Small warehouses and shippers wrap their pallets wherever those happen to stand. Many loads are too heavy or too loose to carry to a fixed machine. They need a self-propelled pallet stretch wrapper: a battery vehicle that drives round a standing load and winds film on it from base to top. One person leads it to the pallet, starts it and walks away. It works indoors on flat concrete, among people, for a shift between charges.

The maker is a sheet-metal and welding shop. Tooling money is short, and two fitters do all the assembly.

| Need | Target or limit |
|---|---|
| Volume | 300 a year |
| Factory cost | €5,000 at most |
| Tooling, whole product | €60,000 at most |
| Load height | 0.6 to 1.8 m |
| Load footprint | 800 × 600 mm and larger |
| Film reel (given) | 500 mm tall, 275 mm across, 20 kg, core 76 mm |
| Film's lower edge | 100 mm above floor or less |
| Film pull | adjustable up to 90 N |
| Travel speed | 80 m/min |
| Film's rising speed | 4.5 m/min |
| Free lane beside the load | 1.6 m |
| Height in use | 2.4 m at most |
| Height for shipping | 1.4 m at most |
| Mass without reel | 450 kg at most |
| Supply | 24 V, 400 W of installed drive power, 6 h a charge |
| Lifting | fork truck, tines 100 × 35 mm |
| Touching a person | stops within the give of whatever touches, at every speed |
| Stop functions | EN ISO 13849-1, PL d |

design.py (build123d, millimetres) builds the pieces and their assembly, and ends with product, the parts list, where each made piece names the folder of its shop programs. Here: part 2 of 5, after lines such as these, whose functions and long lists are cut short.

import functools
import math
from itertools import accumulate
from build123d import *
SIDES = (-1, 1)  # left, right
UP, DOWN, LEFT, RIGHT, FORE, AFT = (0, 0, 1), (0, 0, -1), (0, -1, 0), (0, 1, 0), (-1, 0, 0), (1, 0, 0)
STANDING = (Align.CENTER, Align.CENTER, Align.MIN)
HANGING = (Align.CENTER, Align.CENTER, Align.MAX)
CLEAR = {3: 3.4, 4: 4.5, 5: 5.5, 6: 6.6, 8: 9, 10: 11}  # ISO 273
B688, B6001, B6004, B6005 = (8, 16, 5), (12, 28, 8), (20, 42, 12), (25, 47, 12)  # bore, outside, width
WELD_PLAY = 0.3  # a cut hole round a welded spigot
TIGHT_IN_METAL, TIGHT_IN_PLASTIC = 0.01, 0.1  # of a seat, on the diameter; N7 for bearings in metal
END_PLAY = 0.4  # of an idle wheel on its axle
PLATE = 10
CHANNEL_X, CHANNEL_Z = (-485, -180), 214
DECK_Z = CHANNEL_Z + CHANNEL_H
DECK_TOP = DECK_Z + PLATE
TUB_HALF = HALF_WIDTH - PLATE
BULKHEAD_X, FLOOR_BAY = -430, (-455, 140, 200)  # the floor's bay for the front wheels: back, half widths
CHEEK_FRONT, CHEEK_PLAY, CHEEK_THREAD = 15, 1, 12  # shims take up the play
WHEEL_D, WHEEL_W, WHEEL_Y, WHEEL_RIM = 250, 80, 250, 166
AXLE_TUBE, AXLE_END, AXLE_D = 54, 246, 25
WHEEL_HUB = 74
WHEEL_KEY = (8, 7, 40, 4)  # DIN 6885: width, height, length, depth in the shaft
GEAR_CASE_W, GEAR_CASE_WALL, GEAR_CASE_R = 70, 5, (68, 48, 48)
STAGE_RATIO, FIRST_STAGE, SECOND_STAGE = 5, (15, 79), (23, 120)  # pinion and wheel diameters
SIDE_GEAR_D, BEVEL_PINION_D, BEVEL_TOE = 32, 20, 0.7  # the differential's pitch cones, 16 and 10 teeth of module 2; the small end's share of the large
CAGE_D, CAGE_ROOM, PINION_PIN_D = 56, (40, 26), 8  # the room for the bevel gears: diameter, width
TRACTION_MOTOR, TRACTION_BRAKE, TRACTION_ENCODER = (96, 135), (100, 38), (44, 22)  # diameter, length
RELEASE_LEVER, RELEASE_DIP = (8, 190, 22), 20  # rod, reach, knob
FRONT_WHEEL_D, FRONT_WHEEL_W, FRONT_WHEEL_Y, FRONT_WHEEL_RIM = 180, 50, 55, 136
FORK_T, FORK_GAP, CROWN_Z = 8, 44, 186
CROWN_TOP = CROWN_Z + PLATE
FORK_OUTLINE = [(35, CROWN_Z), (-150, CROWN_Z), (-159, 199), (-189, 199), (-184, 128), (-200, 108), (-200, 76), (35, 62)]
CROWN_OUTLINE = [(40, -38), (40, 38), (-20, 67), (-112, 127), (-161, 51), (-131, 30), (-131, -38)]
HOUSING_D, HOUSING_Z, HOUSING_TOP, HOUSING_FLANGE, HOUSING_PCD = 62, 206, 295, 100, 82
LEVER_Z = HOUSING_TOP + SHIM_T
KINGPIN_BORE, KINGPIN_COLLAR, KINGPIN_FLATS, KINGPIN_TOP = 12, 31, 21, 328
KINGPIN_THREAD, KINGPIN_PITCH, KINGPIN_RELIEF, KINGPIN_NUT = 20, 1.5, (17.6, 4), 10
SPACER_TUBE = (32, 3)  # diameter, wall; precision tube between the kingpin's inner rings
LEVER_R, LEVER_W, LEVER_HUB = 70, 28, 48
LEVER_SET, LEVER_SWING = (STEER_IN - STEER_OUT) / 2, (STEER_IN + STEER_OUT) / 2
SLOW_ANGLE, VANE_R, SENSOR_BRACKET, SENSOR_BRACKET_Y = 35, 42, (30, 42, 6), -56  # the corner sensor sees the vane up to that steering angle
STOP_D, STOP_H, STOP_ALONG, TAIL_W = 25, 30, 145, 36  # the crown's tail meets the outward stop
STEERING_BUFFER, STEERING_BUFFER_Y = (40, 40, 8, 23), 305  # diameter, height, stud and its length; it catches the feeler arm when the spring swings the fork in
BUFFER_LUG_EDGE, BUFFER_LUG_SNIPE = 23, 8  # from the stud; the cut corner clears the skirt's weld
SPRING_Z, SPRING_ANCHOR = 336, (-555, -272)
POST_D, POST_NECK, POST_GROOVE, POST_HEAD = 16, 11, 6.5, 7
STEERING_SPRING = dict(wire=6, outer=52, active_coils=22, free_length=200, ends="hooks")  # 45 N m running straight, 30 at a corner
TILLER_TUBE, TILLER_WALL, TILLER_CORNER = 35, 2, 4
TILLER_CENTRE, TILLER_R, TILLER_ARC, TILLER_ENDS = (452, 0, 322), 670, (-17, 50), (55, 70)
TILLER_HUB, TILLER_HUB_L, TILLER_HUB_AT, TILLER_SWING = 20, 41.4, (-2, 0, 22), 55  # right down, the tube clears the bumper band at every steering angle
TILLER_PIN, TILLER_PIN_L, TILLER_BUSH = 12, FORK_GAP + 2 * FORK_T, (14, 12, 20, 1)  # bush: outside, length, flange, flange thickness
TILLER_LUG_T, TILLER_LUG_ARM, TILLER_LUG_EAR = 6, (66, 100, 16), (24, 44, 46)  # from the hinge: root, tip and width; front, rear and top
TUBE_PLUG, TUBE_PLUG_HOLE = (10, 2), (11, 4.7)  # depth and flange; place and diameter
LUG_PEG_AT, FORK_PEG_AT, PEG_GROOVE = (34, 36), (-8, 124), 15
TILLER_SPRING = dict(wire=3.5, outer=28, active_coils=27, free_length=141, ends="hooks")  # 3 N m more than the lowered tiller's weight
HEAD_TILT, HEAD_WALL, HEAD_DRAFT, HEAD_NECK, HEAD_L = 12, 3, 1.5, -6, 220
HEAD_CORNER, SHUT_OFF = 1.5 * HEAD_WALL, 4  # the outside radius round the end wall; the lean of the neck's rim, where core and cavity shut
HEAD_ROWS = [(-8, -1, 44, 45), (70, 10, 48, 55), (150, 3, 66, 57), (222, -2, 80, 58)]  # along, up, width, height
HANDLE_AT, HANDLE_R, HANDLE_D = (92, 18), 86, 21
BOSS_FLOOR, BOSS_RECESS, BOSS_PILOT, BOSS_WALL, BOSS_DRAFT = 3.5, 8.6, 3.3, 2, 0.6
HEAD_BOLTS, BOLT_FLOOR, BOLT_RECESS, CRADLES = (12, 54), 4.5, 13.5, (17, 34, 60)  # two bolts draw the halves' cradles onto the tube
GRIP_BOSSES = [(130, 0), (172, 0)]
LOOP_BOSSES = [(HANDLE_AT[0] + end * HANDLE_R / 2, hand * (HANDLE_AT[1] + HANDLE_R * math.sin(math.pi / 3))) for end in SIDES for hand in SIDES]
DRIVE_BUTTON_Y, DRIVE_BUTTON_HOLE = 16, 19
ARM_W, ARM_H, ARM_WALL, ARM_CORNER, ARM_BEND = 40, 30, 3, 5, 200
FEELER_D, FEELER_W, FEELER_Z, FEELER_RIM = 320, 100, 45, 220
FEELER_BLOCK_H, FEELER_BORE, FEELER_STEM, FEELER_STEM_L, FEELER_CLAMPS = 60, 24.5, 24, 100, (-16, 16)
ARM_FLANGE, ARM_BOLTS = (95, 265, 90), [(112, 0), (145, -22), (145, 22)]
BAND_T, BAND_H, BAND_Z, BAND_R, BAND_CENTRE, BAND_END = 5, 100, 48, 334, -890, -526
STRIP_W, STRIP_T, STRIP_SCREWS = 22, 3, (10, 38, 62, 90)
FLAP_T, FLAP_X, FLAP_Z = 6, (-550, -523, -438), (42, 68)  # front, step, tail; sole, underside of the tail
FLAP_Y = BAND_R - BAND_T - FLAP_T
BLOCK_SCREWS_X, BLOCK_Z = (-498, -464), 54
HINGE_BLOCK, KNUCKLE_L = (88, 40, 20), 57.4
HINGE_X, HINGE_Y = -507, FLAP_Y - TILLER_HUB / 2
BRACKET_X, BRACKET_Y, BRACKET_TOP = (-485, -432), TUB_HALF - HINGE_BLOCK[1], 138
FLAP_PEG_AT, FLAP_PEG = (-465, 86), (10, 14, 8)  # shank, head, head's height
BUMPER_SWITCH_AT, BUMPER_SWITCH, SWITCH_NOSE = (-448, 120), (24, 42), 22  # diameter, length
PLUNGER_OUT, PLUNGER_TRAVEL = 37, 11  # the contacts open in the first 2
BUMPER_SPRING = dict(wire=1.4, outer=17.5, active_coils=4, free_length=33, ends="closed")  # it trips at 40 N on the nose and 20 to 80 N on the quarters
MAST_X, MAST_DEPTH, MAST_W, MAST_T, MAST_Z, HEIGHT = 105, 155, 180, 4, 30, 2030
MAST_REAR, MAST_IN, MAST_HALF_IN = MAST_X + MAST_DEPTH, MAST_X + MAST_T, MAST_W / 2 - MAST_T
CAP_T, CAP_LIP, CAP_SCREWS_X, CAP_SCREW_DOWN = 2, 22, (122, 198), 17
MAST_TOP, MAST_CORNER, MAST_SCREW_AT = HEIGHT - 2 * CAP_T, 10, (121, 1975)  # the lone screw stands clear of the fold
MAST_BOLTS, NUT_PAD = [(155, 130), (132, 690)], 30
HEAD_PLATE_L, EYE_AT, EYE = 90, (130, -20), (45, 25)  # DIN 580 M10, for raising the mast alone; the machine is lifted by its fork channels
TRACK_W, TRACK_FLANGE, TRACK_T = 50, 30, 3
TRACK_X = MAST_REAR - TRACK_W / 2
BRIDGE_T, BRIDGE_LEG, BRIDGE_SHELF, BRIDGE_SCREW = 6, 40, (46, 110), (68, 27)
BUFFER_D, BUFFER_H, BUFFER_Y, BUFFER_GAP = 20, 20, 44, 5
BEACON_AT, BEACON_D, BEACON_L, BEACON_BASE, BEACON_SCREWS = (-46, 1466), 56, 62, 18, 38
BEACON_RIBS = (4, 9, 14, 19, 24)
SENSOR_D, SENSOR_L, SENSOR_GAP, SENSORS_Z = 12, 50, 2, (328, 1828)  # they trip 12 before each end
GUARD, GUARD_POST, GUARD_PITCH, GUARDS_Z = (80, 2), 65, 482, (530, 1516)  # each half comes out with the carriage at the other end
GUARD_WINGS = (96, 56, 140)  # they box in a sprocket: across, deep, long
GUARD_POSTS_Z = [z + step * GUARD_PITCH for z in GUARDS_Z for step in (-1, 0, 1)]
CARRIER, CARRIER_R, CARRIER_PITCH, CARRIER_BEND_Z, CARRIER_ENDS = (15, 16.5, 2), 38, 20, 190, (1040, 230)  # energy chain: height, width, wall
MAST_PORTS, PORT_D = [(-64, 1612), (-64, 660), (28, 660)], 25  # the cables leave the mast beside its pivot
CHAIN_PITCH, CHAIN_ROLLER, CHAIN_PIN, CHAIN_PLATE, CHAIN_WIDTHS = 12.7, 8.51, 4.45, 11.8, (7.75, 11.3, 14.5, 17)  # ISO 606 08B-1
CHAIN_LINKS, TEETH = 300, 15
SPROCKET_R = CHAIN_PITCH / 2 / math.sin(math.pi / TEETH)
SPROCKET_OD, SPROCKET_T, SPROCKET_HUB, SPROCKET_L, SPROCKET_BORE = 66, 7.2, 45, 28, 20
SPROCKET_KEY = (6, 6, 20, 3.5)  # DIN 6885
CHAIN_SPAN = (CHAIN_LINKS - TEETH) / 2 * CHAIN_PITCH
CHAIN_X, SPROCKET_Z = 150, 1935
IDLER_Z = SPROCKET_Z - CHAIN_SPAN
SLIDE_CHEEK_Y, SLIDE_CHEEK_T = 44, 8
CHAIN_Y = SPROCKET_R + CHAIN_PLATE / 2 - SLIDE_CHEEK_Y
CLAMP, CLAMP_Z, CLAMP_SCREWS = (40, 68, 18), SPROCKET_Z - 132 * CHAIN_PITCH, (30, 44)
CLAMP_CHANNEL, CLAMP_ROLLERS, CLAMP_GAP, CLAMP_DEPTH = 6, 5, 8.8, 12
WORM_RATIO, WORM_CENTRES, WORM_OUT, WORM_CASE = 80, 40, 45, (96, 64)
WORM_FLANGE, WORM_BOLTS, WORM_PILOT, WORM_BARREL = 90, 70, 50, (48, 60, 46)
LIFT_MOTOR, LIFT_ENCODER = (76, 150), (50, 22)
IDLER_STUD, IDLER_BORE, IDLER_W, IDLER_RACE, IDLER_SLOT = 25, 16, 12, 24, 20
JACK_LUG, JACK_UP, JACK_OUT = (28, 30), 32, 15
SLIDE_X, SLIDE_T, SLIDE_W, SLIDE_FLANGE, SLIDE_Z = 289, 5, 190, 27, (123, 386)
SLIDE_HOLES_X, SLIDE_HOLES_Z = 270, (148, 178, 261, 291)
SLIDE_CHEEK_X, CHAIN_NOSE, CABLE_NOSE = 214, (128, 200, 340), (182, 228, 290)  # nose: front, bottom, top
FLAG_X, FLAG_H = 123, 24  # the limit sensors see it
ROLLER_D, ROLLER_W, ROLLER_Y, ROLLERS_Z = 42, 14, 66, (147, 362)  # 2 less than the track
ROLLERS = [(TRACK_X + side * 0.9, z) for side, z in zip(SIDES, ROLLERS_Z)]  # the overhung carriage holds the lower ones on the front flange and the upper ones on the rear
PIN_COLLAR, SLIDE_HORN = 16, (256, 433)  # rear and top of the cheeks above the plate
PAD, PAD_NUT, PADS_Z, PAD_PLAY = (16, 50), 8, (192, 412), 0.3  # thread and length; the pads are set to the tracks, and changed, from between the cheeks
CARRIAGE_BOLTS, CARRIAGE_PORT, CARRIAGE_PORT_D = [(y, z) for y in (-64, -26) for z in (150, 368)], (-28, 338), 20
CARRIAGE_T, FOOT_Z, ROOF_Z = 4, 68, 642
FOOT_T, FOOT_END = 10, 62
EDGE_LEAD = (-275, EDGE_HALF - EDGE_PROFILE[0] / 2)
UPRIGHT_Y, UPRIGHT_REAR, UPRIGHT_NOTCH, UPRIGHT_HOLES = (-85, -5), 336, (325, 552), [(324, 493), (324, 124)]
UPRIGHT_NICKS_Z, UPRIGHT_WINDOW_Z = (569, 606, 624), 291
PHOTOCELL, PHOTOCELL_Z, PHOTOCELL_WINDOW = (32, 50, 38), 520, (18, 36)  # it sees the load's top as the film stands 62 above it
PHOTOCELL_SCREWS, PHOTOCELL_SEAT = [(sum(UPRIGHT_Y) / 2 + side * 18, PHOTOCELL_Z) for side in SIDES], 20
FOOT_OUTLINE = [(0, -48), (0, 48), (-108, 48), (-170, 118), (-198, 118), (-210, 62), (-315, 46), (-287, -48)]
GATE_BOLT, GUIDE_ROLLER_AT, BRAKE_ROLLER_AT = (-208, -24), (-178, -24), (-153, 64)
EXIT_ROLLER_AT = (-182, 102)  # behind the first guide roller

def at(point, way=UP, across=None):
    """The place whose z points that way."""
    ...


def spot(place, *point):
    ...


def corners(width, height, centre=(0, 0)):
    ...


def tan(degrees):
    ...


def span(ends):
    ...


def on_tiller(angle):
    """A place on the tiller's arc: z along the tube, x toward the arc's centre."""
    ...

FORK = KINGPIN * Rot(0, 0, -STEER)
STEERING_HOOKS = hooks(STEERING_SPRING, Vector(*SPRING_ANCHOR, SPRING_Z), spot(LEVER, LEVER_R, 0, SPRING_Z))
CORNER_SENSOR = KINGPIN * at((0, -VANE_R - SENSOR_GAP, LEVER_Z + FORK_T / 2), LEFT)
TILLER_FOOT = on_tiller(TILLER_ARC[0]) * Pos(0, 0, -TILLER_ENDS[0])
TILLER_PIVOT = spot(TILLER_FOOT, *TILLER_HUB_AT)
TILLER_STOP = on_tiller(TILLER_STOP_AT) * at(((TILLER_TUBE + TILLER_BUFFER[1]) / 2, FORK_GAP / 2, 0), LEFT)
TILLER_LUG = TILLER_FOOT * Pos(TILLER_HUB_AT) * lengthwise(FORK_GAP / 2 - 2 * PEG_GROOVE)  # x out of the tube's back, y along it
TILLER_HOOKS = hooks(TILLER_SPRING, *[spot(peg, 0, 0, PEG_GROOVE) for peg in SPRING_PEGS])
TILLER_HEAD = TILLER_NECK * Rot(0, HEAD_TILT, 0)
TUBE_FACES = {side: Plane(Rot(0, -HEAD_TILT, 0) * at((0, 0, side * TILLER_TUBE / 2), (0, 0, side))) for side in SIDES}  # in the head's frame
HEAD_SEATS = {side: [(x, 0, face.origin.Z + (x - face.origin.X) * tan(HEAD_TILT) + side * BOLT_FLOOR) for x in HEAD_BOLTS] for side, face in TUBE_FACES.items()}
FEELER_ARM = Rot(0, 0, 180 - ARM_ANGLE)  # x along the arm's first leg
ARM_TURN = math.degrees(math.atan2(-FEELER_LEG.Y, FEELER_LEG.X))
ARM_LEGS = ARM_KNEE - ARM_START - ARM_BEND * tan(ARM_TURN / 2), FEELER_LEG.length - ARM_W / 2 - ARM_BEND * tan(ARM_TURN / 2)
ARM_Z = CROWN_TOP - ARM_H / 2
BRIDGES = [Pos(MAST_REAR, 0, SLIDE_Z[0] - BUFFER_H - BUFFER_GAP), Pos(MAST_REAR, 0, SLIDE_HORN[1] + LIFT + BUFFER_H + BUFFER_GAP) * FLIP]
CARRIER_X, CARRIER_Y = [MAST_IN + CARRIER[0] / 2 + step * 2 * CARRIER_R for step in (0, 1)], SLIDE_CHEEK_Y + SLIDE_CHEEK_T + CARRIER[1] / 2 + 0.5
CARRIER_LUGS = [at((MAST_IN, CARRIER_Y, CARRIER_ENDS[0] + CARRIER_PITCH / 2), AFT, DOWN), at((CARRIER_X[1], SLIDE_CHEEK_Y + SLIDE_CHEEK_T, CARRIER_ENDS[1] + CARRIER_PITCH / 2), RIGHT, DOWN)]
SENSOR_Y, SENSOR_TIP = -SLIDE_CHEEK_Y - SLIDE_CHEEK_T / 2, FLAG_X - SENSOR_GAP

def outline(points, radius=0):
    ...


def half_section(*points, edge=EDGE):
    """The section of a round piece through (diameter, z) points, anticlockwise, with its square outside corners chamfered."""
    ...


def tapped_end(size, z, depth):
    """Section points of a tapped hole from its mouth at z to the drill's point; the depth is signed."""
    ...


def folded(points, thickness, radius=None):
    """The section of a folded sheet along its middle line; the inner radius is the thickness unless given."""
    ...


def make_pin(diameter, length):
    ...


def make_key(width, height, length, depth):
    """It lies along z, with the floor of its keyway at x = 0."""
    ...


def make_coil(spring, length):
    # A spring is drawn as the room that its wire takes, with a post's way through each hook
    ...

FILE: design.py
def make_differential():
    """The final wheel and the cage of the bevel gears; the unit's teeth aren't drawn."""
    with BuildPart() as cage:
        revolve(half_section((AXLE_D + 0.1, -29), (39.9, -29), (CAGE_D, -16), (CAGE_D, 6), (SECOND_STAGE[1], 6), (SECOND_STAGE[1], 26), (39.9, 26), (39.9, 34), (AXLE_D + 0.1, 34), edge=0), Axis.Z)
        Cylinder(CAGE_ROOM[0] / 2, CAGE_ROOM[1], mode=Mode.SUBTRACT)
        with Locations(Plane.YZ):
            Hole((PINION_PIN_D + 0.1) / 2)
    return cage.part


def make_bevel_pinion():
    """It lies between the two side gears; z points away from the axle."""
    heel = SIDE_GEAR_D / 2 + 0.1
    with BuildPart() as pinion:
        revolve(half_section((0, BEVEL_TOE * heel), (BEVEL_TOE * BEVEL_PINION_D, BEVEL_TOE * heel), (BEVEL_PINION_D, heel), (PINION_PIN_D, CAGE_ROOM[0] / 2 - 0.5),
                             (PINION_PIN_D, CAGE_D / 2), (0, CAGE_D / 2), edge=0), Axis.Z)
    return pinion.part


def make_layshaft():
    end, inside = GEAR_CASE_W / 2, GEAR_CASE_W / 2 - GEAR_CASE_WALL - 0.1
    with BuildPart() as shaft:
        revolve(half_section((0, -end), (12, -end), (12, -inside), (20, -inside), (20, -24), (FIRST_STAGE[1], -24), (FIRST_STAGE[1], -10), (SECOND_STAGE[0], -10),
                             (SECOND_STAGE[0], inside), (12, inside), (12, end), (0, end)), Axis.Z)
    return shaft.part


def make_half_shaft():
    """Its inner end carries a side gear of the differential."""
    end, heel, back = WHEEL_Y + WHEEL_HUB, BEVEL_PINION_D / 2, CAGE_ROOM[1] / 2 - 0.1
    side_gear = (0, BEVEL_TOE * heel), (BEVEL_TOE * SIDE_GEAR_D, BEVEL_TOE * heel), (SIDE_GEAR_D, heel), (SIDE_GEAR_D, back), (AXLE_D, back)
    with BuildPart() as shaft:
        revolve(half_section(*side_gear, (AXLE_D, AXLE_END + 1), (34, AXLE_END + 1), (34, WHEEL_Y), (AXLE_D, WHEEL_Y), (AXLE_D, end - 0.5), *tapped_end(8, end - 0.5, -20)), Axis.Z)
        with Locations((AXLE_D / 2 - WHEEL_KEY[3], 0, WHEEL_Y + WHEEL_HUB / 2)):
            add(make_key(*WHEEL_KEY), mode=Mode.SUBTRACT)
    return shaft.part


def make_stator(diameter, length):
    """The can of a permanent-magnet motor with its magnets and end shields."""
    with BuildPart() as stator:
        revolve(half_section((12.1, 0), (diameter, 0), (diameter, length), (12.1, length), (12.1, length - 8), (diameter - 8, length - 8), (diameter - 8, length - 36),
                             (0.7 * diameter + 1, length - 36), (0.7 * diameter + 1, 16), (diameter - 8, 16), (diameter - 8, 8), (12.1, 8)), Axis.Z)
    return stator.part


def make_rotor(diameter, length, gear, gear_span, nose, tail):
    """Armature, commutator and shaft; the pinion or worm is cut on the shaft's nose."""
    with BuildPart() as rotor:
        revolve(half_section((0, -nose), (12, -nose), (12, gear_span[0]), (gear, gear_span[0]), (gear, gear_span[1]), (12, gear_span[1]), (12, 8.1), (18, 8.1), (18, 16),
                             (0.7 * diameter, 16), (0.7 * diameter, length - 36), (30, length - 36), (30, length - 8.1), (12, length - 8.1), (12, length + tail), (0, length + tail), edge=0), Axis.Z)
    return rotor.part


def make_motor_cap(diameter, length):
    """A brake or an encoder on the end of a motor's shaft."""
    with BuildPart() as cap:
        revolve(half_section((12.5, 0), (diameter, 0), (diameter, length), (0, length), (0, length - 4), (12.5, length - 4), edge=1), Axis.Z)
    return cap.part


def make_release_lever():
    """It stands out of the brake's rim along z."""
    rod, reach, knob = RELEASE_LEVER
    with BuildPart() as lever:
        revolve(half_section((0, TRACTION_BRAKE[0] / 2), (rod, TRACTION_BRAKE[0] / 2), (rod, reach), (knob, reach), (knob, reach + knob), (0, reach + knob), edge=3), Axis.Z)
    return lever.part


def make_drive_wheel():
    with BuildPart() as wheel:
        revolve(half_section((AXLE_D, 0), (60, 0), (64, 45), (WHEEL_RIM - 18, 45), (WHEEL_RIM - 12, 0), (WHEEL_RIM, 0), (WHEEL_RIM, WHEEL_W - 1), (WHEEL_RIM - 8, WHEEL_W - 1), (WHEEL_RIM - 14, WHEEL_W - 5),
                             (66, WHEEL_W - 3), (60, WHEEL_W), (52, WHEEL_W), (46, WHEEL_HUB), (AXLE_D, WHEEL_HUB)), Axis.Z)
        with BuildSketch():
            Rectangle(AXLE_D / 2 + WHEEL_KEY[1] - WHEEL_KEY[3] + 0.3, WHEEL_KEY[0], align=(Align.MIN, Align.CENTER))
        extrude(amount=WHEEL_W, mode=Mode.SUBTRACT)
    return wheel.part


def make_tyre(rim, diameter, width, shoulder):
    with BuildPart() as tyre:
        with BuildSketch(Plane.XZ) as section:
            with Locations((rim / 2, 0)):
                Rectangle((diameter - rim) / 2, width, align=Align.MIN)
            fillet(section.vertices().group_by(Axis.X)[-1], shoulder)
        revolve(axis=Axis.Z)
    return tyre.part


def make_idle_wheel(rim, width):
    """A moulded wheel centre with a web and two seats for 6004 bearings."""
    seat, depth = B6004[1] - TIGHT_IN_PLASTIC, B6004[2]
    near, far = width / 2 - 5, width / 2 + 5
    with BuildPart() as wheel:
        revolve(half_section((seat, 0), (60, 0), (66, near), (rim - 18, near), (rim - 12, 0), (rim, 0), (rim, width), (rim - 12, width), (rim - 18, far), (66, far), (60, width),
                             (seat, width), (seat, width - depth), (36, width - depth), (36, depth), (seat, depth)), Axis.Z)
    return wheel.part


# Steering

def make_steering_housing():
    seat, depth = B6005[1] - TIGHT_IN_METAL, B6005[2]
    with BuildPart() as housing:
        revolve(half_section((seat, HOUSING_Z), (HOUSING_D, HOUSING_Z), (HOUSING_D, DECK_Z - PLATE), (HOUSING_FLANGE, DECK_Z - PLATE), (HOUSING_FLANGE, DECK_Z), (HOUSING_D, DECK_Z), (HOUSING_D, HOUSING_TOP),
                             (seat, HOUSING_TOP), (seat, HOUSING_TOP - depth), (40, HOUSING_TOP - depth), (40, HOUSING_Z + depth), (seat, HOUSING_Z + depth)), Axis.Z)
        with Locations((0, 0, DECK_Z)), PolarLocations(HOUSING_PCD / 2, 4, 45):
            Hole(8 / 2, PLATE)
    return housing.part


def make_kingpin():
    seat, shoulder = B6005[0], LEVER_Z + FORK_T - 2
    relief_d, relief_w = KINGPIN_RELIEF
    with BuildPart() as kingpin:
        revolve(half_section((KINGPIN_BORE, CROWN_Z), (seat, CROWN_Z), (seat, CROWN_TOP), (KINGPIN_COLLAR, CROWN_TOP), (KINGPIN_COLLAR, HOUSING_Z), (seat, HOUSING_Z), (seat, shoulder),
                             (relief_d, shoulder), (relief_d, shoulder + relief_w), (KINGPIN_THREAD, shoulder + relief_w), (KINGPIN_THREAD, KINGPIN_TOP), (KINGPIN_BORE, KINGPIN_TOP), edge=1), Axis.Z)
        with Locations([(0, side * (KINGPIN_FLATS + seat) / 2, HOUSING_TOP) for side in SIDES]):
            Box(seat, seat, FORK_T, align=STANDING, mode=Mode.SUBTRACT)
    return kingpin.part


def make_kingpin_spacer():
    """The nuts clamp the lever through it and both inner rings onto the kingpin's collar, past the balls."""
    outside, wall = SPACER_TUBE
    bore, foot, top = outside - 2 * wall, HOUSING_Z + B6005[2], HOUSING_TOP - B6005[2]
    with BuildPart() as spacer:
        revolve(half_section((bore, foot), (outside, foot), (outside, top), (bore, top)), Axis.Z)
    return spacer.part


def make_crown():
    with BuildPart() as crown:
        with BuildSketch():
            add(outline(CROWN_OUTLINE, PLATE))
            with Locations(Rot(0, 0, LEVER_SET)):
                RectangleRounded(STOP_ALONG + 2 * PLATE, TAIL_W, PLATE, align=(Align.MIN, Align.CENTER))
            Circle((B6005[0] + WELD_PLAY) / 2, mode=Mode.SUBTRACT)
            with Locations(FEELER_ARM), Locations(ARM_BOLTS):
                Circle(CLEAR[8] / 2, mode=Mode.SUBTRACT)
        extrude(amount=PLATE)
    return crown.part


def make_fork_cheek():
    with BuildPart() as cheek:
        with BuildSketch():
            add(outline(FORK_OUTLINE, FORK_T / 2))
            with Locations((0, FRONT_WHEEL_D / 2)):
                Circle((AXLE_D + WELD_PLAY) / 2, mode=Mode.SUBTRACT)
            with Locations([(pin.X, pin.Z) for pin in (TILLER_PIVOT, TILLER_STOP.position)]):
                Circle((TILLER_PIN + WELD_PLAY) / 2, mode=Mode.SUBTRACT)
        extrude(amount=FORK_T)
    return cheek.part


def make_front_axle():
    end = FRONT_WHEEL_Y + FRONT_WHEEL_W + END_PLAY
    with BuildPart() as axle:
        half = [(AXLE_D, FRONT_WHEEL_Y), (B6004[0], FRONT_WHEEL_Y), (B6004[0], end), *tapped_end(8, end, -16)]
        revolve(half_section(*[(d, -z) for d, z in reversed(half)], *half), Axis.Z)
    return axle.part


def make_steering_lever():
    with BuildPart() as lever:
        with BuildSketch():
            with BuildLine():
                vane = CenterArc((0, 0), VANE_R, -90 - LEVER_SET - SLOW_ANGLE, 2 * SLOW_ANGLE)
                Polyline(vane @ 1, (0, 0), vane @ 0)
            make_face()
            Circle(LEVER_HUB / 2)
            SlotCenterPoint((LEVER_R / 2, 0), (LEVER_R, 0), LEVER_W)
        extrude(amount=FORK_T)
        with BuildSketch():
            Circle((B6005[0] + WELD_PLAY) / 2)
            Rectangle(LEVER_HUB, KINGPIN_FLATS + 0.2, mode=Mode.INTERSECT)
        extrude(amount=FORK_T, mode=Mode.SUBTRACT)
    return lever.part


def make_sensor_bracket():
    width, height, thickness = SENSOR_BRACKET
    with BuildPart() as bracket:
        with BuildSketch() as face:
            Rectangle(width, height, align=(Align.CENTER, Align.MIN))
            fillet(face.vertices().group_by(Axis.Y)[-1], thickness)
            with Locations((0, CORNER_SENSOR.position.Z - DECK_TOP)):
                Circle(SENSOR_D / 2, mode=Mode.SUBTRACT)
        extrude(amount=thickness)
    return bracket.part


def spring_post_section(groove_z):
    low, high = groove_z - POST_GROOVE / 2, groove_z + POST_GROOVE / 2
    top = groove_z + POST_HEAD
    return half_section((0, 0), (POST_D, 0), (POST_D, low), (POST_NECK, low), (POST_NECK, high), (POST_D, high), (POST_D, top - 1), (POST_D - 2, top), (0, top), edge=0)


def make_lever_post():
    with BuildPart() as post:
        revolve(spring_post_section(SPRING_Z - LEVER_Z - FORK_T), Axis.Z)
    return post.part


def make_anchor_post():
    with BuildPart() as post:
        revolve(spring_post_section(SPRING_Z - DECK_TOP), Axis.Z)
    return post.part


def make_steering_stop():
    return make_pin(STOP_D, STOP_H)


def make_buffer_lug():
    """It fills the corner between the front channel and the right skirt; the buffer's stud is its origin."""
    with BuildPart() as lug:
        with BuildSketch() as face:
            with Locations((-BUFFER_LUG_EDGE, -BUFFER_LUG_EDGE)):
                Rectangle(TUB_HALF - STEERING_BUFFER_Y + BUFFER_LUG_EDGE, CHANNEL_Z - ARM_Z + BUFFER_LUG_EDGE, align=Align.MIN)
            chamfer(face.vertices().group_by(Axis.Y)[-1].sort_by(Axis.X)[-1], BUFFER_LUG_SNIPE)
            fillet(face.vertices().group_by(Axis.Y)[0].sort_by(Axis.X)[0], PLATE)
            Circle(STEERING_BUFFER[2] / 2, mode=Mode.SUBTRACT)
        extrude(amount=PLATE)
    return lug.part


def make_steering_spring():
    return make_coil(STEERING_SPRING, span(STEERING_HOOKS).length)


# Tiller

def make_tiller_tube():
    start, middle, end = (on_tiller(angle) for angle in (TILLER_ARC[0], 0, TILLER_ARC[1]))
    with BuildPart() as tube:
        with BuildLine():
            Line(TILLER_FOOT.position, start.position)
            ThreePointArc(start.position, middle.position, end.position)
            Line(end.position, spot(end, 0, 0, TILLER_ENDS[1]))
        with BuildSketch(Plane(TILLER_FOOT)):
            RectangleRounded(TILLER_TUBE, TILLER_TUBE, TILLER_CORNER)
            offset(amount=-TILLER_WALL, mode=Mode.SUBTRACT)
        sweep()
        with Locations([FORK.inverse() * TILLER_HEAD * Pos(x, 0) for x in HEAD_BOLTS]):
            Hole(CLEAR[5] / 2, TILLER_TUBE)
        with Locations(at(TILLER_PIVOT, LEFT)):
            Hole(TILLER_HUB / 2, TILLER_TUBE)
    return tube.part


def make_hub(length):
    """The tube round a hinge's two bushes."""
    end = length / 2
    with BuildPart() as hub:
        revolve(half_section((TILLER_BUSH[0], -end), (TILLER_HUB, -end), (TILLER_HUB, end), (TILLER_BUSH[0], end)), Axis.Z)
    return hub.part


def make_tiller_lug():
    """Its ear carries the spring's peg, and its arm meets the stop when the tiller is pulled right down."""
    (root, tip, width), (front, rear, top) = TILLER_LUG_ARM, TILLER_LUG_EAR
    back, foot = TILLER_TUBE / 2 - TILLER_HUB_AT[0], -TILLER_HUB_AT[2]
    edge = (TILLER_LUG.inverse() * TILLER_STOP).position.rotate(Axis.Z, -TILLER_SWING).Y - TILLER_PIN / 2
    with BuildPart() as lug:
        extrude(outline([(back, foot), (tip, edge - width), (tip, edge), (root, edge), (rear, top), (front, top), (back, foot + TILLER_ENDS[0])], 3), TILLER_LUG_T)
    return lug.part


def make_tube_plug():
    """It shuts the tiller's foot and grips the cable."""
    with BuildPart() as plug:
        for inset, amount in ((TILLER_WALL, TUBE_PLUG[0]), (0, -TUBE_PLUG[1])):
            with BuildSketch():
                RectangleRounded(TILLER_TUBE - 2 * inset, TILLER_TUBE - 2 * inset, TILLER_CORNER - inset)
            extrude(amount=amount)
        with Locations((TUBE_PLUG_HOLE[0], 0)):
            Hole(TUBE_PLUG_HOLE[1] / 2)
    return plug.part


def make_spring_peg():
    with BuildPart() as peg:
        revolve(spring_post_section(PEG_GROOVE), Axis.Z)
    return peg.part


def make_tiller_spring():
    return make_coil(TILLER_SPRING, span(TILLER_HOOKS).length)


def make_tiller_bush():
    outside, length, flange, lip = TILLER_BUSH
    with BuildPart() as bush:
        revolve(half_section((TILLER_PIN + 0.06, lip - length), (outside, lip - length), (outside, 0), (flange, 0), (flange, lip), (TILLER_PIN + 0.06, lip), edge=0), Axis.Z)
    return bush.part


def make_tiller_pin():
    """ISO 7379 shoulder screw."""
    length = TILLER_PIN_L
    with BuildPart() as pin:
        revolve(half_section((0, -length - 16), (10, -length - 16), (10, -length), (TILLER_PIN, -length), (TILLER_PIN, 0), (18, 0), (18, 9), (0, 9)), Axis.Z)
        with BuildSketch(Plane.XY.offset(9)):
            RegularPolygon(3, 6, major_radius=False)
        extrude(amount=-5, mode=Mode.SUBTRACT)
    return pin.part


def head_body(side, inset):
    """The upper (1) or lower (-1) half of the grip with its two loops, from the parting plane z = 0."""
    with BuildPart() as body:
        for x, z, width, height in HEAD_ROWS:
            half, depth = width / 2 - inset, height / 2 + side * z - inset
            crest = half - depth * tan(HEAD_DRAFT)
            with BuildSketch(Plane.YZ.offset(x)) as section:
                add(outline([(-half, 0), (half, 0), (crest, side * depth), (-crest, side * depth)]))
                fillet([corner for corner in section.vertices() if abs(corner.Y) > 1], width / 6 - inset)
        loft()
        split(bisect_by=Plane((HEAD_L - inset, 0, 0), z_dir=(-1, 0, -side * tan(HEAD_DRAFT))))
        fillet([edge for edge in body.faces().sort_by(Axis.X)[-1].edges() if abs(edge.center().Z) > 1], HEAD_CORNER - inset)
        split(bisect_by=Plane((HEAD_NECK, 0, 0), z_dir=(1, 0, -side * tan(SHUT_OFF))))
        for hand in SIDES:
            with BuildSketch(Plane.XZ.offset(-hand * HANDLE_AT[1])):
                with Locations((HANDLE_AT[0] + HANDLE_R, 0)):
                    Circle(HANDLE_D / 2 - inset)
                split(bisect_by=Plane((0, 0, 0), z_dir=(0, side, 0)))
            revolve(axis=Axis((HANDLE_AT[0], hand * HANDLE_AT[1], 0), (0, 0, hand)), revolution_arc=183)
    return body.part


def head_post(centre, diameter, start, side, taper=1):
    """A drafted boss, or the hole in one, from a height out past the skin."""
    end = start + side * 2 * TILLER_TUBE
    return Pos(*centre) * half_section((0, start), (diameter, start), (diameter + taper * 4 * TILLER_TUBE * tan(BOSS_DRAFT), end), (0, end), edge=0), Axis((*centre, 0), UP)


def drafted_bar(width, side, taper=1):
    """The section of a rib, or of the gap in one, from the parting plane out past the skin."""
    crest = width / 2 + taper * 40 * tan(BOSS_DRAFT)
    return outline([(-width / 2, 0), (width / 2, 0), (crest, side * 40), (-crest, side * 40)])


def head_hollow(side):
    """The room inside a half, with the seats of the buttons, and without the bosses and the tube's cradles."""
    with BuildPart() as hollow:
        add(head_body(side, HEAD_WALL))
        with Locations([at((HEAD_L - HEAD_WALL / 2, hand * DRIVE_BUTTON_Y, 0), AFT, RIGHT) for hand in SIDES]):
            Cylinder((DRIVE_BUTTON_HOLE + 0.4) / 2, 2 * HEAD_WALL)
        split(bisect_by=Plane((HEAD_L + HEAD_WALL / 3, 0, 0), z_dir=(-1, 0, -side * tan(SHUT_OFF))))
        with BuildPart(mode=Mode.SUBTRACT):
            for x in HEAD_BOLTS:
                revolve(*head_post((x, 0), BOLT_RECESS + 2 * BOSS_WALL, 0, side))
            for x in CRADLES:
                extrude(Pos(x, 0) * (Plane.XZ * drafted_bar(BOSS_WALL, side)), 30, both=True)
            with BuildPart(mode=Mode.SUBTRACT):
                extrude(Plane.YZ * drafted_bar(TILLER_TUBE + 0.6, side, -1), HEAD_L, both=True)
                split(bisect_by=TUBE_FACES[side], keep=Keep.BOTTOM)
            for centre in GRIP_BOSSES + LOOP_BOSSES:
                revolve(*head_post(centre, (BOSS_RECESS if side < 0 else BOSS_PILOT + 1) + 2 * BOSS_WALL, 0, side))
                if side > 0:
                    revolve(*head_post(centre, BOSS_PILOT, 0, side, -1), mode=Mode.SUBTRACT)
    return hollow.part


def head_screw_holes(side):
    with BuildPart() as holes:
        for x, y, z in HEAD_SEATS[side]:
            revolve(*head_post((x, y), CLEAR[5], 0, side))
            revolve(*head_post((x, y), BOLT_RECESS, z, side))
        split(bisect_by=TUBE_FACES[side])
        if side < 0:
            for centre in GRIP_BOSSES + LOOP_BOSSES:
                revolve(*head_post(centre, CLEAR[4], 0, side))
                revolve(*head_post(centre, BOSS_RECESS, -BOSS_FLOOR, side))
        split(bisect_by=Plane((0, 0, side * 45), z_dir=(0, 0, -side)))
    return holes.part


def make_head_half(side):
    with BuildPart() as half:
        add(head_body(side, 0))
        add([head_hollow(side), head_screw_holes(side)], mode=Mode.SUBTRACT)
    return half.part


def make_tapping_screw(length):
    """ISO 7049, ST4.2."""
    with BuildPart() as screw:
        revolve(half_section((0, -length), (0.8, -length), (4.2, 3.4 - length), (4.2, 0), (8, 0), (8, 2), (5.2, 3.5), (0, 3.5), edge=0), Axis.Z)
        with Locations((0, 0, 3.5)), PolarLocations(0, 2, angular_range=180):
            Box(4.4, 1, 4, mode=Mode.SUBTRACT)
    return screw.part


def make_drive_button():
    with BuildPart() as button:
        revolve(half_section((0, -24), (DRIVE_BUTTON_HOLE, -24), (DRIVE_BUTTON_HOLE, 0), (25, 0), (25, 5), (21, 5), (21, 9), (0, 9), edge=1), Axis.Z)
    return button.part


# Feeler

def make_feeler_arm():
    with BuildPart() as arm:
        with BuildLine():
            first = Line((0, 0), (ARM_LEGS[0], 0))
            knee = JernArc(first @ 1, first % 1, ARM_BEND, -ARM_TURN)
            PolarLine(knee @ 1, ARM_LEGS[1], -ARM_TURN)
        with BuildSketch(Plane.YZ):
            RectangleRounded(ARM_W, ARM_H, ARM_CORNER)
            offset(amount=-ARM_WALL, mode=Mode.SUBTRACT)
        sweep()
    return arm.part


def make_feeler_flange():
    start, end, width = ARM_FLANGE
    with BuildPart() as flange:
        with BuildSketch():
            with Locations(((start + end) / 2, 0)):
                RectangleRounded(end - start, width, PLATE)
            with Locations(ARM_BOLTS):
                Circle(8 / 2, mode=Mode.SUBTRACT)
        extrude(amount=PLATE)
    return flange.part


def make_feeler_block():
    with BuildPart() as block:
        Box(ARM_W, ARM_W, FEELER_BLOCK_H)
        Hole(FEELER_BORE / 2)
        with Locations([at((ARM_W / 2, 0, z), AFT) for z in FEELER_CLAMPS]):
            Hole(8 / 2, ARM_W / 2)
    return block.part


def make_feeler_axle():
    top = FEELER_W + FEELER_STEM_L
    with BuildPart() as axle:
        revolve(half_section(*tapped_end(8, -END_PLAY, 16)[::-1], (B6004[0], -END_PLAY), (B6004[0], FEELER_W), (FEELER_STEM, FEELER_W), (FEELER_STEM, top), (0, top)), Axis.Z)
    return axle.part


# Bumper

BAND_SCREWS = [(BAND_END - STRIP_W / 2, BAND_Z + up) for up in STRIP_SCREWS]


def make_bumper_band():
    leg, middle = BAND_END - BAND_CENTRE, BAND_R - BAND_T / 2
    with BuildPart() as band:
        with BuildSketch():
            with BuildLine():
                Line((leg, middle), (0, middle))
                CenterArc((0, 0), middle, 90, 180)
                Line((0, -middle), (leg, -middle))
            trace(line_width=BAND_T)
        extrude(amount=BAND_H, dir=UP)
        with Locations([at((leg - STRIP_W / 2, 0, up), LEFT) for up in STRIP_SCREWS]):
            Hole(CLEAR[5] / 2)
    return band.part


def make_bumper_strip():
    with BuildPart() as strip:
        with BuildSketch():
            RectangleRounded(STRIP_W, BAND_H, STRIP_T, align=(Align.CENTER, Align.MIN))
            with Locations([(0, up) for up in STRIP_SCREWS]):
                Circle(CLEAR[5] / 2, mode=Mode.SUBTRACT)
        extrude(amount=STRIP_T)
    return strip.part


def make_bumper_flap():
    (front, step, tail), (sole, underside), top = FLAP_X, FLAP_Z, BAND_Z + BAND_H
    with BuildPart() as flap:
        with BuildSketch():
            add(outline([(front, sole), (step, sole), (step, underside), (tail, underside), (tail, top), (front, top)], FLAP_T / 2))
            with Locations(FLAP_PEG_AT):
                Circle((FLAP_PEG[0] + WELD_PLAY) / 2, mode=Mode.SUBTRACT)
            with Locations(BAND_SCREWS):
                Circle(5 / 2, mode=Mode.SUBTRACT)
        extrude(amount=FLAP_T)
    return flap.part

def make_flap_peg():
    """Its head stands on z = 0 and seats the spring; on a flap, its shank rests against the skirt."""
    (shank, head, height), length = FLAP_PEG, TUB_HALF - FLAP_Y
    with BuildPart() as peg:
        revolve(half_section((0, -length), (shank, -length), (shank, 0), (head, 0), (head, height), (0, height)), Axis.Z)
    return peg.part


BLOCK_PIVOT = (HINGE_X - BULKHEAD_X, TUB_HALF - HINGE_Y, HINGE_BLOCK[2] / 2)
BLOCK_HOLES = [(x - BULKHEAD_X, 0, 0) for x in BLOCK_SCREWS_X]


def make_hinge_block():
    """Its end lies on the bulkhead at x = 0, and its side on the skirt at y = 0."""
    with BuildPart() as block:
        Box(*HINGE_BLOCK, align=(Align.MAX, Align.MIN, Align.CENTER))
        with Locations(BLOCK_PIVOT):
            Hole(10 / 2)
        for mouth in (at(point, RIGHT) for point in BLOCK_HOLES):
            revolve(mouth * half_section((0, 0), *tapped_end(5, 0, CHEEK_THREAD), edge=0), Axis(mouth), mode=Mode.SUBTRACT)
    return block.part


def make_switch_bracket():
    (front, rear), sole = BRACKET_X, BLOCK_Z - HINGE_BLOCK[2] / 2
    with BuildPart() as bracket:
        with BuildSketch():
            add(outline([(front, sole), (rear, sole), (rear, BRACKET_TOP), (front, BRACKET_TOP)], FLAP_T / 2))
            with Locations(FLAP_PEG_AT):
                Circle((FLAP_PEG[0] + WELD_PLAY) / 2, mode=Mode.SUBTRACT)
            with Locations(BUMPER_SWITCH_AT):
                Circle((SENSOR_D + 0.5) / 2, mode=Mode.SUBTRACT)
        extrude(amount=FLAP_T)
    return bracket.part


def make_bumper_spring():
    return make_coil(BUMPER_SPRING, FLAP_Y - BRACKET_Y)


def make_bumper_switch():
    """Its shoulder lies on z = 0 and its threaded nose points along z."""
    (diameter, length), floor = BUMPER_SWITCH, -7 - PLUNGER_TRAVEL
    with BuildPart() as switch:
        revolve(half_section((0, -length), (diameter, -length), (diameter, 0), (SENSOR_D, 0), (SENSOR_D, SWITCH_NOSE), (7.1, SWITCH_NOSE), (7.1, -4), (10.1, -4), (10.1, floor), (0, floor), edge=0), Axis.Z)
    return switch.part


def make_switch_plunger():
    with BuildPart() as plunger:
        revolve(half_section((0, -7), (10, -7), (10, -4), (7, -4), (7, PLUNGER_OUT), (0, PLUNGER_OUT), edge=0), Axis.Z)
        fillet(plunger.edges().sort_by(Axis.Z)[-1], 2)
    return plunger.part


# Mast

def make_mast():
    half, front = (MAST_W - MAST_T) / 2, MAST_X + MAST_T / 2
    with BuildPart() as mast:
        extrude(Pos(0, 0, MAST_Z) * folded([(MAST_REAR, -half), (front, -half), (front, half), (MAST_REAR, half)], MAST_T), MAST_TOP - MAST_Z, dir=UP)
        fillet(mast.edges().filter_by(Axis.Y).group_by(Axis.X)[-1].group_by(Axis.Z)[0], MAST_CORNER)
        with Locations(at((MAST_SCREW_AT[0], -half, MAST_SCREW_AT[1]), LEFT)):
            Hole(4 / 2, MAST_T)
        with BuildSketch(Plane.YZ.offset(MAST_X)):
            with Locations((CHAIN_Y, SPROCKET_Z)):
                Circle((WORM_PILOT + WELD_PLAY) / 2)
                with GridLocations(WORM_BOLTS, WORM_BOLTS, 2, 2):
                    Circle(CLEAR[6] / 2)
            with Locations((CHAIN_Y, IDLER_Z)):
                SlotCenterToCenter(IDLER_SLOT, CLEAR[10], rotation=90)
            with Locations([(SENSOR_Y, z) for z in SENSORS_Z]):
                Circle(SENSOR_D / 2)
            with Locations([(0, z) for z in GUARD_POSTS_Z] + [(CARRIER_Y, CARRIER_LUGS[0].position.Z)]):
                Circle(4 / 2)
            with Locations(MAST_PORTS):
                Circle(PORT_D / 2)
            with Locations(BEACON_AT):
                Circle(PORT_D / 2 - 3)
                with GridLocations(0, BEACON_SCREWS, 1, 2):
                    Circle(CLEAR[4] / 2)
        extrude(amount=MAST_T, mode=Mode.SUBTRACT)
        with BuildSketch(Plane.XZ):
            with Locations(MAST_BOLTS):
                Circle(CLEAR[10] / 2)
            with Locations([(x, HEIGHT - CAP_SCREW_DOWN) for x in CAP_SCREWS_X]):
                Circle(4 / 2)
            with Locations(corners(*CLAMP_SCREWS, (CHAIN_X, CLAMP_Z))):
                Circle(CLEAR[10] / 2)  # they reach the chain clamp's screws
        extrude(amount=MAST_W, both=True, mode=Mode.SUBTRACT)
    return mast.part


def make_track():
    """Its back lies on y = 0; it is drilled alike from both ends, so one piece serves both sides."""
    half, middle = (TRACK_W - TRACK_T) / 2, (MAST_Z + MAST_TOP) / 2
    reach = middle - spot(BRIDGES[0], 0, 0, -BRIDGE_SCREW[1]).Z
    with BuildPart() as track:
        extrude(folded([(-half, TRACK_FLANGE), (-half, TRACK_T / 2), (half, TRACK_T / 2), (half, TRACK_FLANGE)], TRACK_T), MAST_TOP - middle, both=True)
        with Locations([at((TRACK_W / 2, MAST_HALF_IN - BRIDGE_SCREW[0], side * reach), AFT) for side in SIDES]):
            Hole(CLEAR[6] / 2, 2 * TRACK_T)
    return track.part


def make_nut_pad():
    with BuildPart() as pad:
        with BuildSketch():
            RectangleRounded(NUT_PAD, NUT_PAD, PLATE / 2)
            Circle(10 / 2, mode=Mode.SUBTRACT)
        extrude(amount=PLATE)
    return pad.part


def make_head_plate():
    with BuildPart() as plate:
        with BuildSketch():
            RectangleRounded(HEAD_PLATE_L, 2 * MAST_HALF_IN, MAST_T + 1, align=(Align.MIN, Align.CENTER))
            with Locations((EYE_AT[0] - MAST_IN, EYE_AT[1])):
                Circle(10 / 2, mode=Mode.SUBTRACT)
        extrude(amount=PLATE)
    return plate.part


def make_jack_lug():
    with BuildPart() as lug:
        with BuildSketch() as face:
            Rectangle(*JACK_LUG, align=(Align.MIN, Align.CENTER))
            fillet(face.vertices().group_by(Axis.X)[-1], PLATE / 2)
            with Locations((JACK_OUT, 0)):
                Circle(8 / 2, mode=Mode.SUBTRACT)
        extrude(amount=PLATE)
    return lug.part


def make_chain_guard():
    (width, thickness), (across, deep, long) = GUARD, GUARD_WINGS
    with BuildPart() as guard:
        with BuildSketch():
            RectangleRounded(width, 2 * (GUARD_PITCH + PLATE), PLATE / 2)
        extrude(amount=thickness)
        section = folded([(-across / 2, -deep), (-across / 2, thickness / 2), (across / 2, thickness / 2), (across / 2, -deep)], thickness)
        extrude(Plane.XZ.offset(GUARD_PITCH + PLATE) * section, long, dir=RIGHT)
        with GridLocations(0, GUARD_PITCH, 1, 3):
            Hole(CLEAR[5] / 2)
    return guard.part


def make_energy_chain():
    """The links as they hang with the carriage down, and the fixed end's mounting lug."""
    height, width, wall = CARRIER
    with BuildPart() as chain:
        with BuildLine(Plane.XZ.offset(-CARRIER_Y)) as path:
            Line((CARRIER_X[0], CARRIER_ENDS[0]), (CARRIER_X[0], CARRIER_BEND_Z))
            CenterArc((sum(CARRIER_X) / 2, CARRIER_BEND_Z), CARRIER_R, 180, 180)
            Line((CARRIER_X[1], CARRIER_BEND_Z), (CARRIER_X[1], CARRIER_ENDS[1]))
        with BuildSketch(Plane((CARRIER_X[0], CARRIER_Y, CARRIER_ENDS[0]))):
            Rectangle(height, width)
            Rectangle(height - 2 * wall, width - 2 * wall, mode=Mode.SUBTRACT)
        sweep()
        links = round(path.wire().length / CARRIER_PITCH)
        with Locations([at(path.wire() @ ((link + 0.5) / links), path.wire() % ((link + 0.5) / links), RIGHT) for link in range(links)]):
            Box(width - 2 * wall, 2 * height, CARRIER_PITCH / 2, mode=Mode.SUBTRACT)
        with Locations(CARRIER_LUGS[0]):
            add(make_carrier_lug())
    return chain.part


def make_carrier_lug():
    with BuildPart() as lug:
        Box(CARRIER_PITCH, CARRIER[0], CARRIER[2], align=STANDING)
        Hole(CLEAR[4] / 2)
    return lug.part


def make_mast_cap():
    half = MAST_W / 2 + CAP_T / 2
    with BuildPart() as cap:
        extrude(Plane.YZ * folded([(-half, -CAP_LIP), (-half, -CAP_T / 2), (half, -CAP_T / 2), (half, -CAP_LIP)], CAP_T), MAST_DEPTH, dir=AFT)
        fillet(cap.edges().filter_by(Axis.Y).group_by(Axis.Z)[0], MAST_CORNER)
        with Locations([at((x - MAST_X, 0, -CAP_SCREW_DOWN), LEFT) for x in CAP_SCREWS_X]):
            Hole(CLEAR[4] / 2)
        with Locations((EYE_AT[0] - MAST_X, EYE_AT[1])):
            Hole(EYE[1] / 2 + 1)
    return cap.part


def make_lifting_eye():
    outside, inside = EYE
    with BuildPart() as eye:
        revolve(half_section((0, -17), (10, -17), (10, 0), (inside, 0), (inside, 3), (14, 9), (0, 9)), Axis.Z)
        with Locations(at((0, 0, outside / 2 + 1), LEFT)):
            Torus((outside + inside) / 4, (outside - inside) / 4)
    return eye.part


def make_buffer_bridge():
    """The shelf's top lies on z = 0, and the leg's front on x = 0."""
    depth, width = BRIDGE_SHELF
    with BuildPart() as bridge:
        extrude(Plane.XZ * folded([(-depth, -BRIDGE_T / 2), (BRIDGE_T / 2, -BRIDGE_T / 2), (BRIDGE_T / 2, -BRIDGE_LEG)], BRIDGE_T), width / 2, both=True)
        with BuildSketch(Plane.YZ), Locations((0, -BRIDGE_SCREW[1])):
            RectangleRounded(2 * BRIDGE_SCREW[0] + 24, 2 * (BRIDGE_LEG - BRIDGE_SCREW[1]), BRIDGE_T / 2)
            with GridLocations(2 * BRIDGE_SCREW[0], 0, 2, 1):
                Circle(CLEAR[5] / 2, mode=Mode.SUBTRACT)
        extrude(amount=BRIDGE_T)
        with Locations([(-TRACK_W / 2, side * BUFFER_Y) for side in SIDES]):
            Hole(6 / 2)
    return bridge.part


def make_buffer(diameter=BUFFER_D, height=BUFFER_H, stud=6, length=12):
    with BuildPart() as buffer:
        revolve(half_section((0, -length), (stud, -length), (stud, 0), (diameter, 0), (diameter, height), (0, height)), Axis.Z)
    return buffer.part


def make_beacon_base():
    with BuildPart() as base:
        Cylinder(BEACON_D / 2, BEACON_BASE, align=STANDING)
        with GridLocations(BEACON_SCREWS, 0, 2, 1):
            Hole(4 / 2, 10)
    return base.part


def make_beacon_lens():
    with BuildPart() as lens:
        Cone(BEACON_D / 2, BEACON_D / 2 - 3, BEACON_L - BEACON_BASE, align=STANDING)
        fillet(lens.edges().sort_by(Axis.Z)[-1], BEACON_D / 3)
        offset(amount=-2, openings=lens.faces().sort_by(Axis.Z)[0])
        for z in BEACON_RIBS:
            root = BEACON_D - 1 - 6 * z / (BEACON_L - BEACON_BASE)
            revolve(half_section((root, z - 2), (root + 2.4, z), (root, z + 2), edge=0), Axis.Z)
    return lens.part


# Lift drive

def make_worm_case():
    """Its flange lies on z = 0; the worm runs along y."""
    diameter, width = WORM_CASE
    barrel, below, above = WORM_BARREL
    worm = at((-WORM_CENTRES, 0, WORM_OUT), RIGHT)
    near, far = WORM_OUT - width / 2, WORM_OUT + width / 2
    with BuildPart() as case:
        with BuildSketch():
            RectangleRounded(WORM_FLANGE, WORM_FLANGE, 10)
            with GridLocations(WORM_BOLTS, WORM_BOLTS, 2, 2):
                Circle(6 / 2, mode=Mode.SUBTRACT)
        extrude(amount=near)
        revolve(half_section((0, -3), (WORM_PILOT, -3), (WORM_PILOT, near), (diameter, near), (diameter, far - 6), (diameter - 12, far), (0, far), edge=0), Axis.Z)
        revolve(worm * half_section((0, -below), (LIFT_MOTOR[0], -below), (LIFT_MOTOR[0], 8 - below), (barrel, 8 - below), (barrel, above), (0, above), edge=0), Axis(worm))
        revolve(half_section((0, -3), (20.1, -3), (20.1, near + 12), (76, near + 12), (76, far - 12), (20.1, far - 12), (20.1, far - 3), (0, far - 3), edge=0), Axis.Z, mode=Mode.SUBTRACT)
        revolve(worm * half_section((0, -below), (26, -below), (26, 28), (12.1, 28), (12.1, above - 5), (0, above - 5), edge=0), Axis(worm), mode=Mode.SUBTRACT)
    return case.part


KEY_ALONG = (SPROCKET_L - SPROCKET_T) / 2  # the middle of the sprocket's hub, from its teeth


def make_worm_wheel():
    """The wheel on its output shaft; the unit's teeth aren't drawn."""
    teeth, half = MAST_X - CHAIN_X, WORM_CASE[1] / 2 - 12.1
    with BuildPart() as wheel:
        revolve(half_section((0, teeth - 5), (SPROCKET_BORE, teeth - 5), (SPROCKET_BORE, WORM_OUT - half), (32, WORM_OUT - half), (32, WORM_OUT - 9), (61, WORM_OUT - 9), (61, WORM_OUT + 9), (32, WORM_OUT + 9),
                             (32, WORM_OUT + half), (SPROCKET_BORE, WORM_OUT + half), (SPROCKET_BORE, WORM_OUT + half + 8), (0, WORM_OUT + half + 8)), Axis.Z)
        with Locations((SPROCKET_BORE / 2 - SPROCKET_KEY[3], 0, teeth + KEY_ALONG)):
            add(make_key(*SPROCKET_KEY), mode=Mode.SUBTRACT)
    return wheel.part


def sprocket_teeth():
    """A gap between two teeth points along x."""
    seat = 0.505 * CHAIN_ROLLER
    with BuildSketch(mode=Mode.PRIVATE) as gap:
        with BuildLine():
            root = CenterArc((SPROCKET_R, 0), seat, 115, 130)
            flanks = [JernArc(root @ 0, -(root % 0), 2 * CHAIN_ROLLER, 22), JernArc(root @ 1, root % 1, 2 * CHAIN_ROLLER, -22)]
            Line(flanks[0] @ 1, flanks[1] @ 1)
        make_face()
    with BuildSketch(mode=Mode.PRIVATE) as teeth:
        Circle(SPROCKET_OD / 2)
        with PolarLocations(0, TEETH):
            add(gap.sketch, mode=Mode.SUBTRACT)
    return teeth.sketch


def make_sprocket():
    with BuildPart() as sprocket:
        extrude(sprocket_teeth(), SPROCKET_T / 2, both=True)
        Cylinder(SPROCKET_HUB / 2, SPROCKET_L - SPROCKET_T / 2, align=STANDING)
        with BuildSketch():
            Circle(SPROCKET_BORE / 2)
            Rectangle(SPROCKET_BORE / 2 + SPROCKET_KEY[1] - SPROCKET_KEY[3] + 0.3, SPROCKET_KEY[0], align=(Align.MIN, Align.CENTER))
        extrude(amount=SPROCKET_L, both=True, mode=Mode.SUBTRACT)
        with Locations(at((0, SPROCKET_HUB / 2, SPROCKET_L / 2), RIGHT)):
            Hole(6 / 2, SPROCKET_HUB / 2)
    return sprocket.part


def make_idler_sprocket():
    with BuildPart() as sprocket:
        extrude(sprocket_teeth(), SPROCKET_T / 2, both=True)
        Cylinder(20, IDLER_W - 2)
        Hole((IDLER_RACE + 0.1) / 2)
    return sprocket.part


def make_idler_stud():
    shoulder = CHAIN_X - IDLER_W / 2 - MAST_IN
    end = shoulder + IDLER_W - 0.5
    with BuildPart() as stud:
        revolve(half_section((10.5, 0), (IDLER_STUD, 0), (IDLER_STUD, shoulder), (IDLER_BORE, shoulder), (IDLER_BORE, end), (10.5, end)), Axis.Z)
    return stud.part


def chain_links():
    """The place of each link: down one run, round the idler, and likewise back."""
    run, pins = CHAIN_SPAN / CHAIN_PITCH, []
    for step in range(CHAIN_LINKS // 2):
        pins.append(Vector(min(step, run) * CHAIN_PITCH, 0) + Vector(0, SPROCKET_R).rotate(Axis.Z, -max(step - run, 0) * 360 / TEETH))
    pins += [Vector(CHAIN_SPAN, 0) - pin for pin in pins]
    return [Location((a + b) / 2, (0, 0, math.degrees(math.atan2(b.Y - a.Y, b.X - a.X)))) for a, b in zip(pins, pins[1:] + pins[:1])]


def chain_link(inside, outside, pin, pin_length):
    with BuildPart() as link:
        with BuildSketch(Plane.XY.offset(inside / 2), Plane.XY.offset(-outside / 2)):
            SlotCenterToCenter(CHAIN_PITCH, CHAIN_PLATE)
        extrude(amount=(outside - inside) / 2)
        with GridLocations(CHAIN_PITCH, 0, 2, 1):
            Cylinder(pin / 2, pin_length)
            if pin > CHAIN_PIN:
                Hole(CHAIN_PIN / 2 + 0.04)
    return link.solid()


def make_chain():
    between, inner, outer, pin = CHAIN_WIDTHS
    links = chain_link(between, inner, CHAIN_ROLLER, between), chain_link(inner + 0.1, outer, CHAIN_PIN, pin)
    return Part(Compound([links[number % 2].moved(place) for number, place in enumerate(chain_links())]).wrapped)


def make_chain_clamp():
    """It straddles the chain from its seat on z = 0, with teeth between the rollers."""
    with BuildPart() as clamp:
        Box(*CLAMP, align=HANGING)
        with BuildSketch():
            with GridLocations(SPROCKET_T + CLAMP_CHANNEL, 0, 2, 1):
                Rectangle(CLAMP_CHANNEL, CLAMP[1])
            with GridLocations(0, CHAIN_PITCH, 1, CLAMP_ROLLERS):
                Rectangle(SPROCKET_T + CLAMP_CHANNEL, CLAMP_GAP)
        extrude(amount=-CLAMP_DEPTH, mode=Mode.SUBTRACT)
        with Locations(corners(*CLAMP_SCREWS)):
            Hole(5 / 2)
    return clamp.part


# Slide

def make_slide_plate():
    web, half, tip = SLIDE_X - SLIDE_T / 2, (SLIDE_W - SLIDE_T) / 2, SLIDE_X - SLIDE_FLANGE
    with BuildPart() as plate:
        extrude(Pos(0, 0, SLIDE_Z[0]) * folded([(tip, -half), (web, -half), (web, half), (tip, half)], SLIDE_T), SLIDE_Z[1] - SLIDE_Z[0], dir=UP)
        with BuildSketch(Plane.YZ.offset(SLIDE_X)):
            with Locations(CARRIAGE_BOLTS):
                Circle(CLEAR[8] / 2)
            with Locations(CARRIAGE_PORT):
                Circle(CARRIAGE_PORT_D / 2 + 3)
        extrude(amount=-SLIDE_T, mode=Mode.SUBTRACT)
        with Locations([at((SLIDE_HOLES_X, 0, z), LEFT) for z in SLIDE_HOLES_Z]):
            Hole(CLEAR[6] / 2)
    return plate.part


def slide_cheek_outline(nose):
    tip, low, high = nose
    bottom, top = SLIDE_Z
    with BuildSketch(mode=Mode.PRIVATE) as sketch:
        add(outline([(SLIDE_X - SLIDE_T, bottom), (SLIDE_X - SLIDE_T, top), (SLIDE_HORN[0], top), SLIDE_HORN, (SLIDE_CHEEK_X, SLIDE_HORN[1]),
                     (SLIDE_CHEEK_X, high), (tip, high), (tip, low), (SLIDE_CHEEK_X, low), (SLIDE_CHEEK_X, bottom)], 4))
        with Locations([(TRACK_X, z) for z in PADS_Z]):
            Circle(PAD[0] / 2, mode=Mode.SUBTRACT)
        with Locations(ROLLERS):
            Circle((B6001[0] + WELD_PLAY) / 2, mode=Mode.SUBTRACT)
    return sketch.sketch


def make_chain_cheek():
    with BuildPart() as cheek:
        with BuildSketch():
            add(slide_cheek_outline(CHAIN_NOSE))
            with Locations((FLAG_X, CHAIN_NOSE[2])):
                RectangleRounded(FLAG_H, FLAG_H, 1, align=(Align.MIN, Align.MAX))
        extrude(amount=SLIDE_CHEEK_T)
        with Locations(corners(*CLAMP_SCREWS, (CHAIN_X, CLAMP_Z))):
            Hole(CLEAR[5] / 2)
    return cheek.part


def make_cable_cheek():
    with BuildPart() as cheek:
        extrude(slide_cheek_outline(CABLE_NOSE), SLIDE_CHEEK_T)
        with Locations((CARRIER_X[1], CARRIER_LUGS[1].position.Z)):
            Hole(4 / 2)
    return cheek.part


def make_roller_pin():
    """The bearing's shoulder lies on z = 0."""
    seat, _, width = B6001
    root = SLIDE_CHEEK_Y - ROLLER_Y
    with BuildPart() as pin:
        revolve(half_section((0, root), (seat, root), (seat, root + SLIDE_CHEEK_T), (PIN_COLLAR, root + SLIDE_CHEEK_T), (PIN_COLLAR, 0), (seat, 0), (seat, width - 0.3), *tapped_end(5, width - 0.3, -10)), Axis.Z)
    return pin.part


def make_slide_roller():
    """Its shoulder lies outboard, so that the track's web keeps it on the bearing."""
    low, high, seat = (B6001[2] - ROLLER_W) / 2, (B6001[2] + ROLLER_W) / 2, B6001[1] - TIGHT_IN_PLASTIC
    with BuildPart() as roller:
        revolve(half_section((24, low), (ROLLER_D, low), (ROLLER_D, high), (seat, high), (seat, 0), (24, 0)), Axis.Z)
    return roller.part


# Film carriage

def make_upright():
    near, far, web = UPRIGHT_Y[0] + CARRIAGE_T / 2, UPRIGHT_Y[1] - CARRIAGE_T / 2, SLIDE_X + CARRIAGE_T / 2
    notch_x, notch_z = UPRIGHT_NOTCH
    with BuildPart() as upright:
        extrude(Pos(0, 0, FOOT_Z) * folded([(UPRIGHT_REAR, near), (web, near), (web, far), (UPRIGHT_REAR, far)], CARRIAGE_T), ROOF_Z - FOOT_Z, dir=UP)
        with BuildSketch(Plane.YZ.offset(SLIDE_X)):
            with Locations(CARRIAGE_BOLTS):
                Circle(CLEAR[8] / 2)
            with Locations(CARRIAGE_PORT):
                Circle(CARRIAGE_PORT_D / 2)
            with Locations(PHOTOCELL_SCREWS):
                Circle(4 / 2)
        extrude(amount=CARRIAGE_T, mode=Mode.SUBTRACT)
        with BuildSketch(Plane.XZ):
            add(outline([(UPRIGHT_REAR, notch_z - 8), (UPRIGHT_REAR, ROOF_Z), (notch_x, ROOF_Z), (notch_x, notch_z)]))
            with Locations(UPRIGHT_HOLES + [(notch_x, z) for z in UPRIGHT_NICKS_Z]):
                Circle(CLEAR[6] / 2)
        extrude(amount=-UPRIGHT_Y[0], mode=Mode.SUBTRACT)
        for leg, z in ((near, UPRIGHT_WINDOW_Z), (far, PHOTOCELL_Z)):
            with BuildSketch(Plane.XZ.offset(-leg)), Locations((SLIDE_X + 27, z)):
                RectangleRounded(*PHOTOCELL_WINDOW, 2)
            extrude(amount=CARRIAGE_T, both=True, mode=Mode.SUBTRACT)
    return upright.part


def make_foot_plate():
    with BuildPart() as plate:
        with BuildSketch() as face:
            add(outline(FOOT_OUTLINE))
            fillet([corner for corner in face.vertices() if corner.X < -1], FOOT_T)
            Circle(FOOT_END / 2)
            with Locations((0, 0), GATE_BOLT, GUIDE_ROLLER_AT, EXIT_ROLLER_AT, BRAKE_ROLLER_AT):
                Circle(CLEAR[6] / 2, mode=Mode.SUBTRACT)
            with Locations(EDGE_LEAD):
                Circle(CLEAR[8] / 2, mode=Mode.SUBTRACT)
        extrude(amount=FOOT_T)
    return plate.part
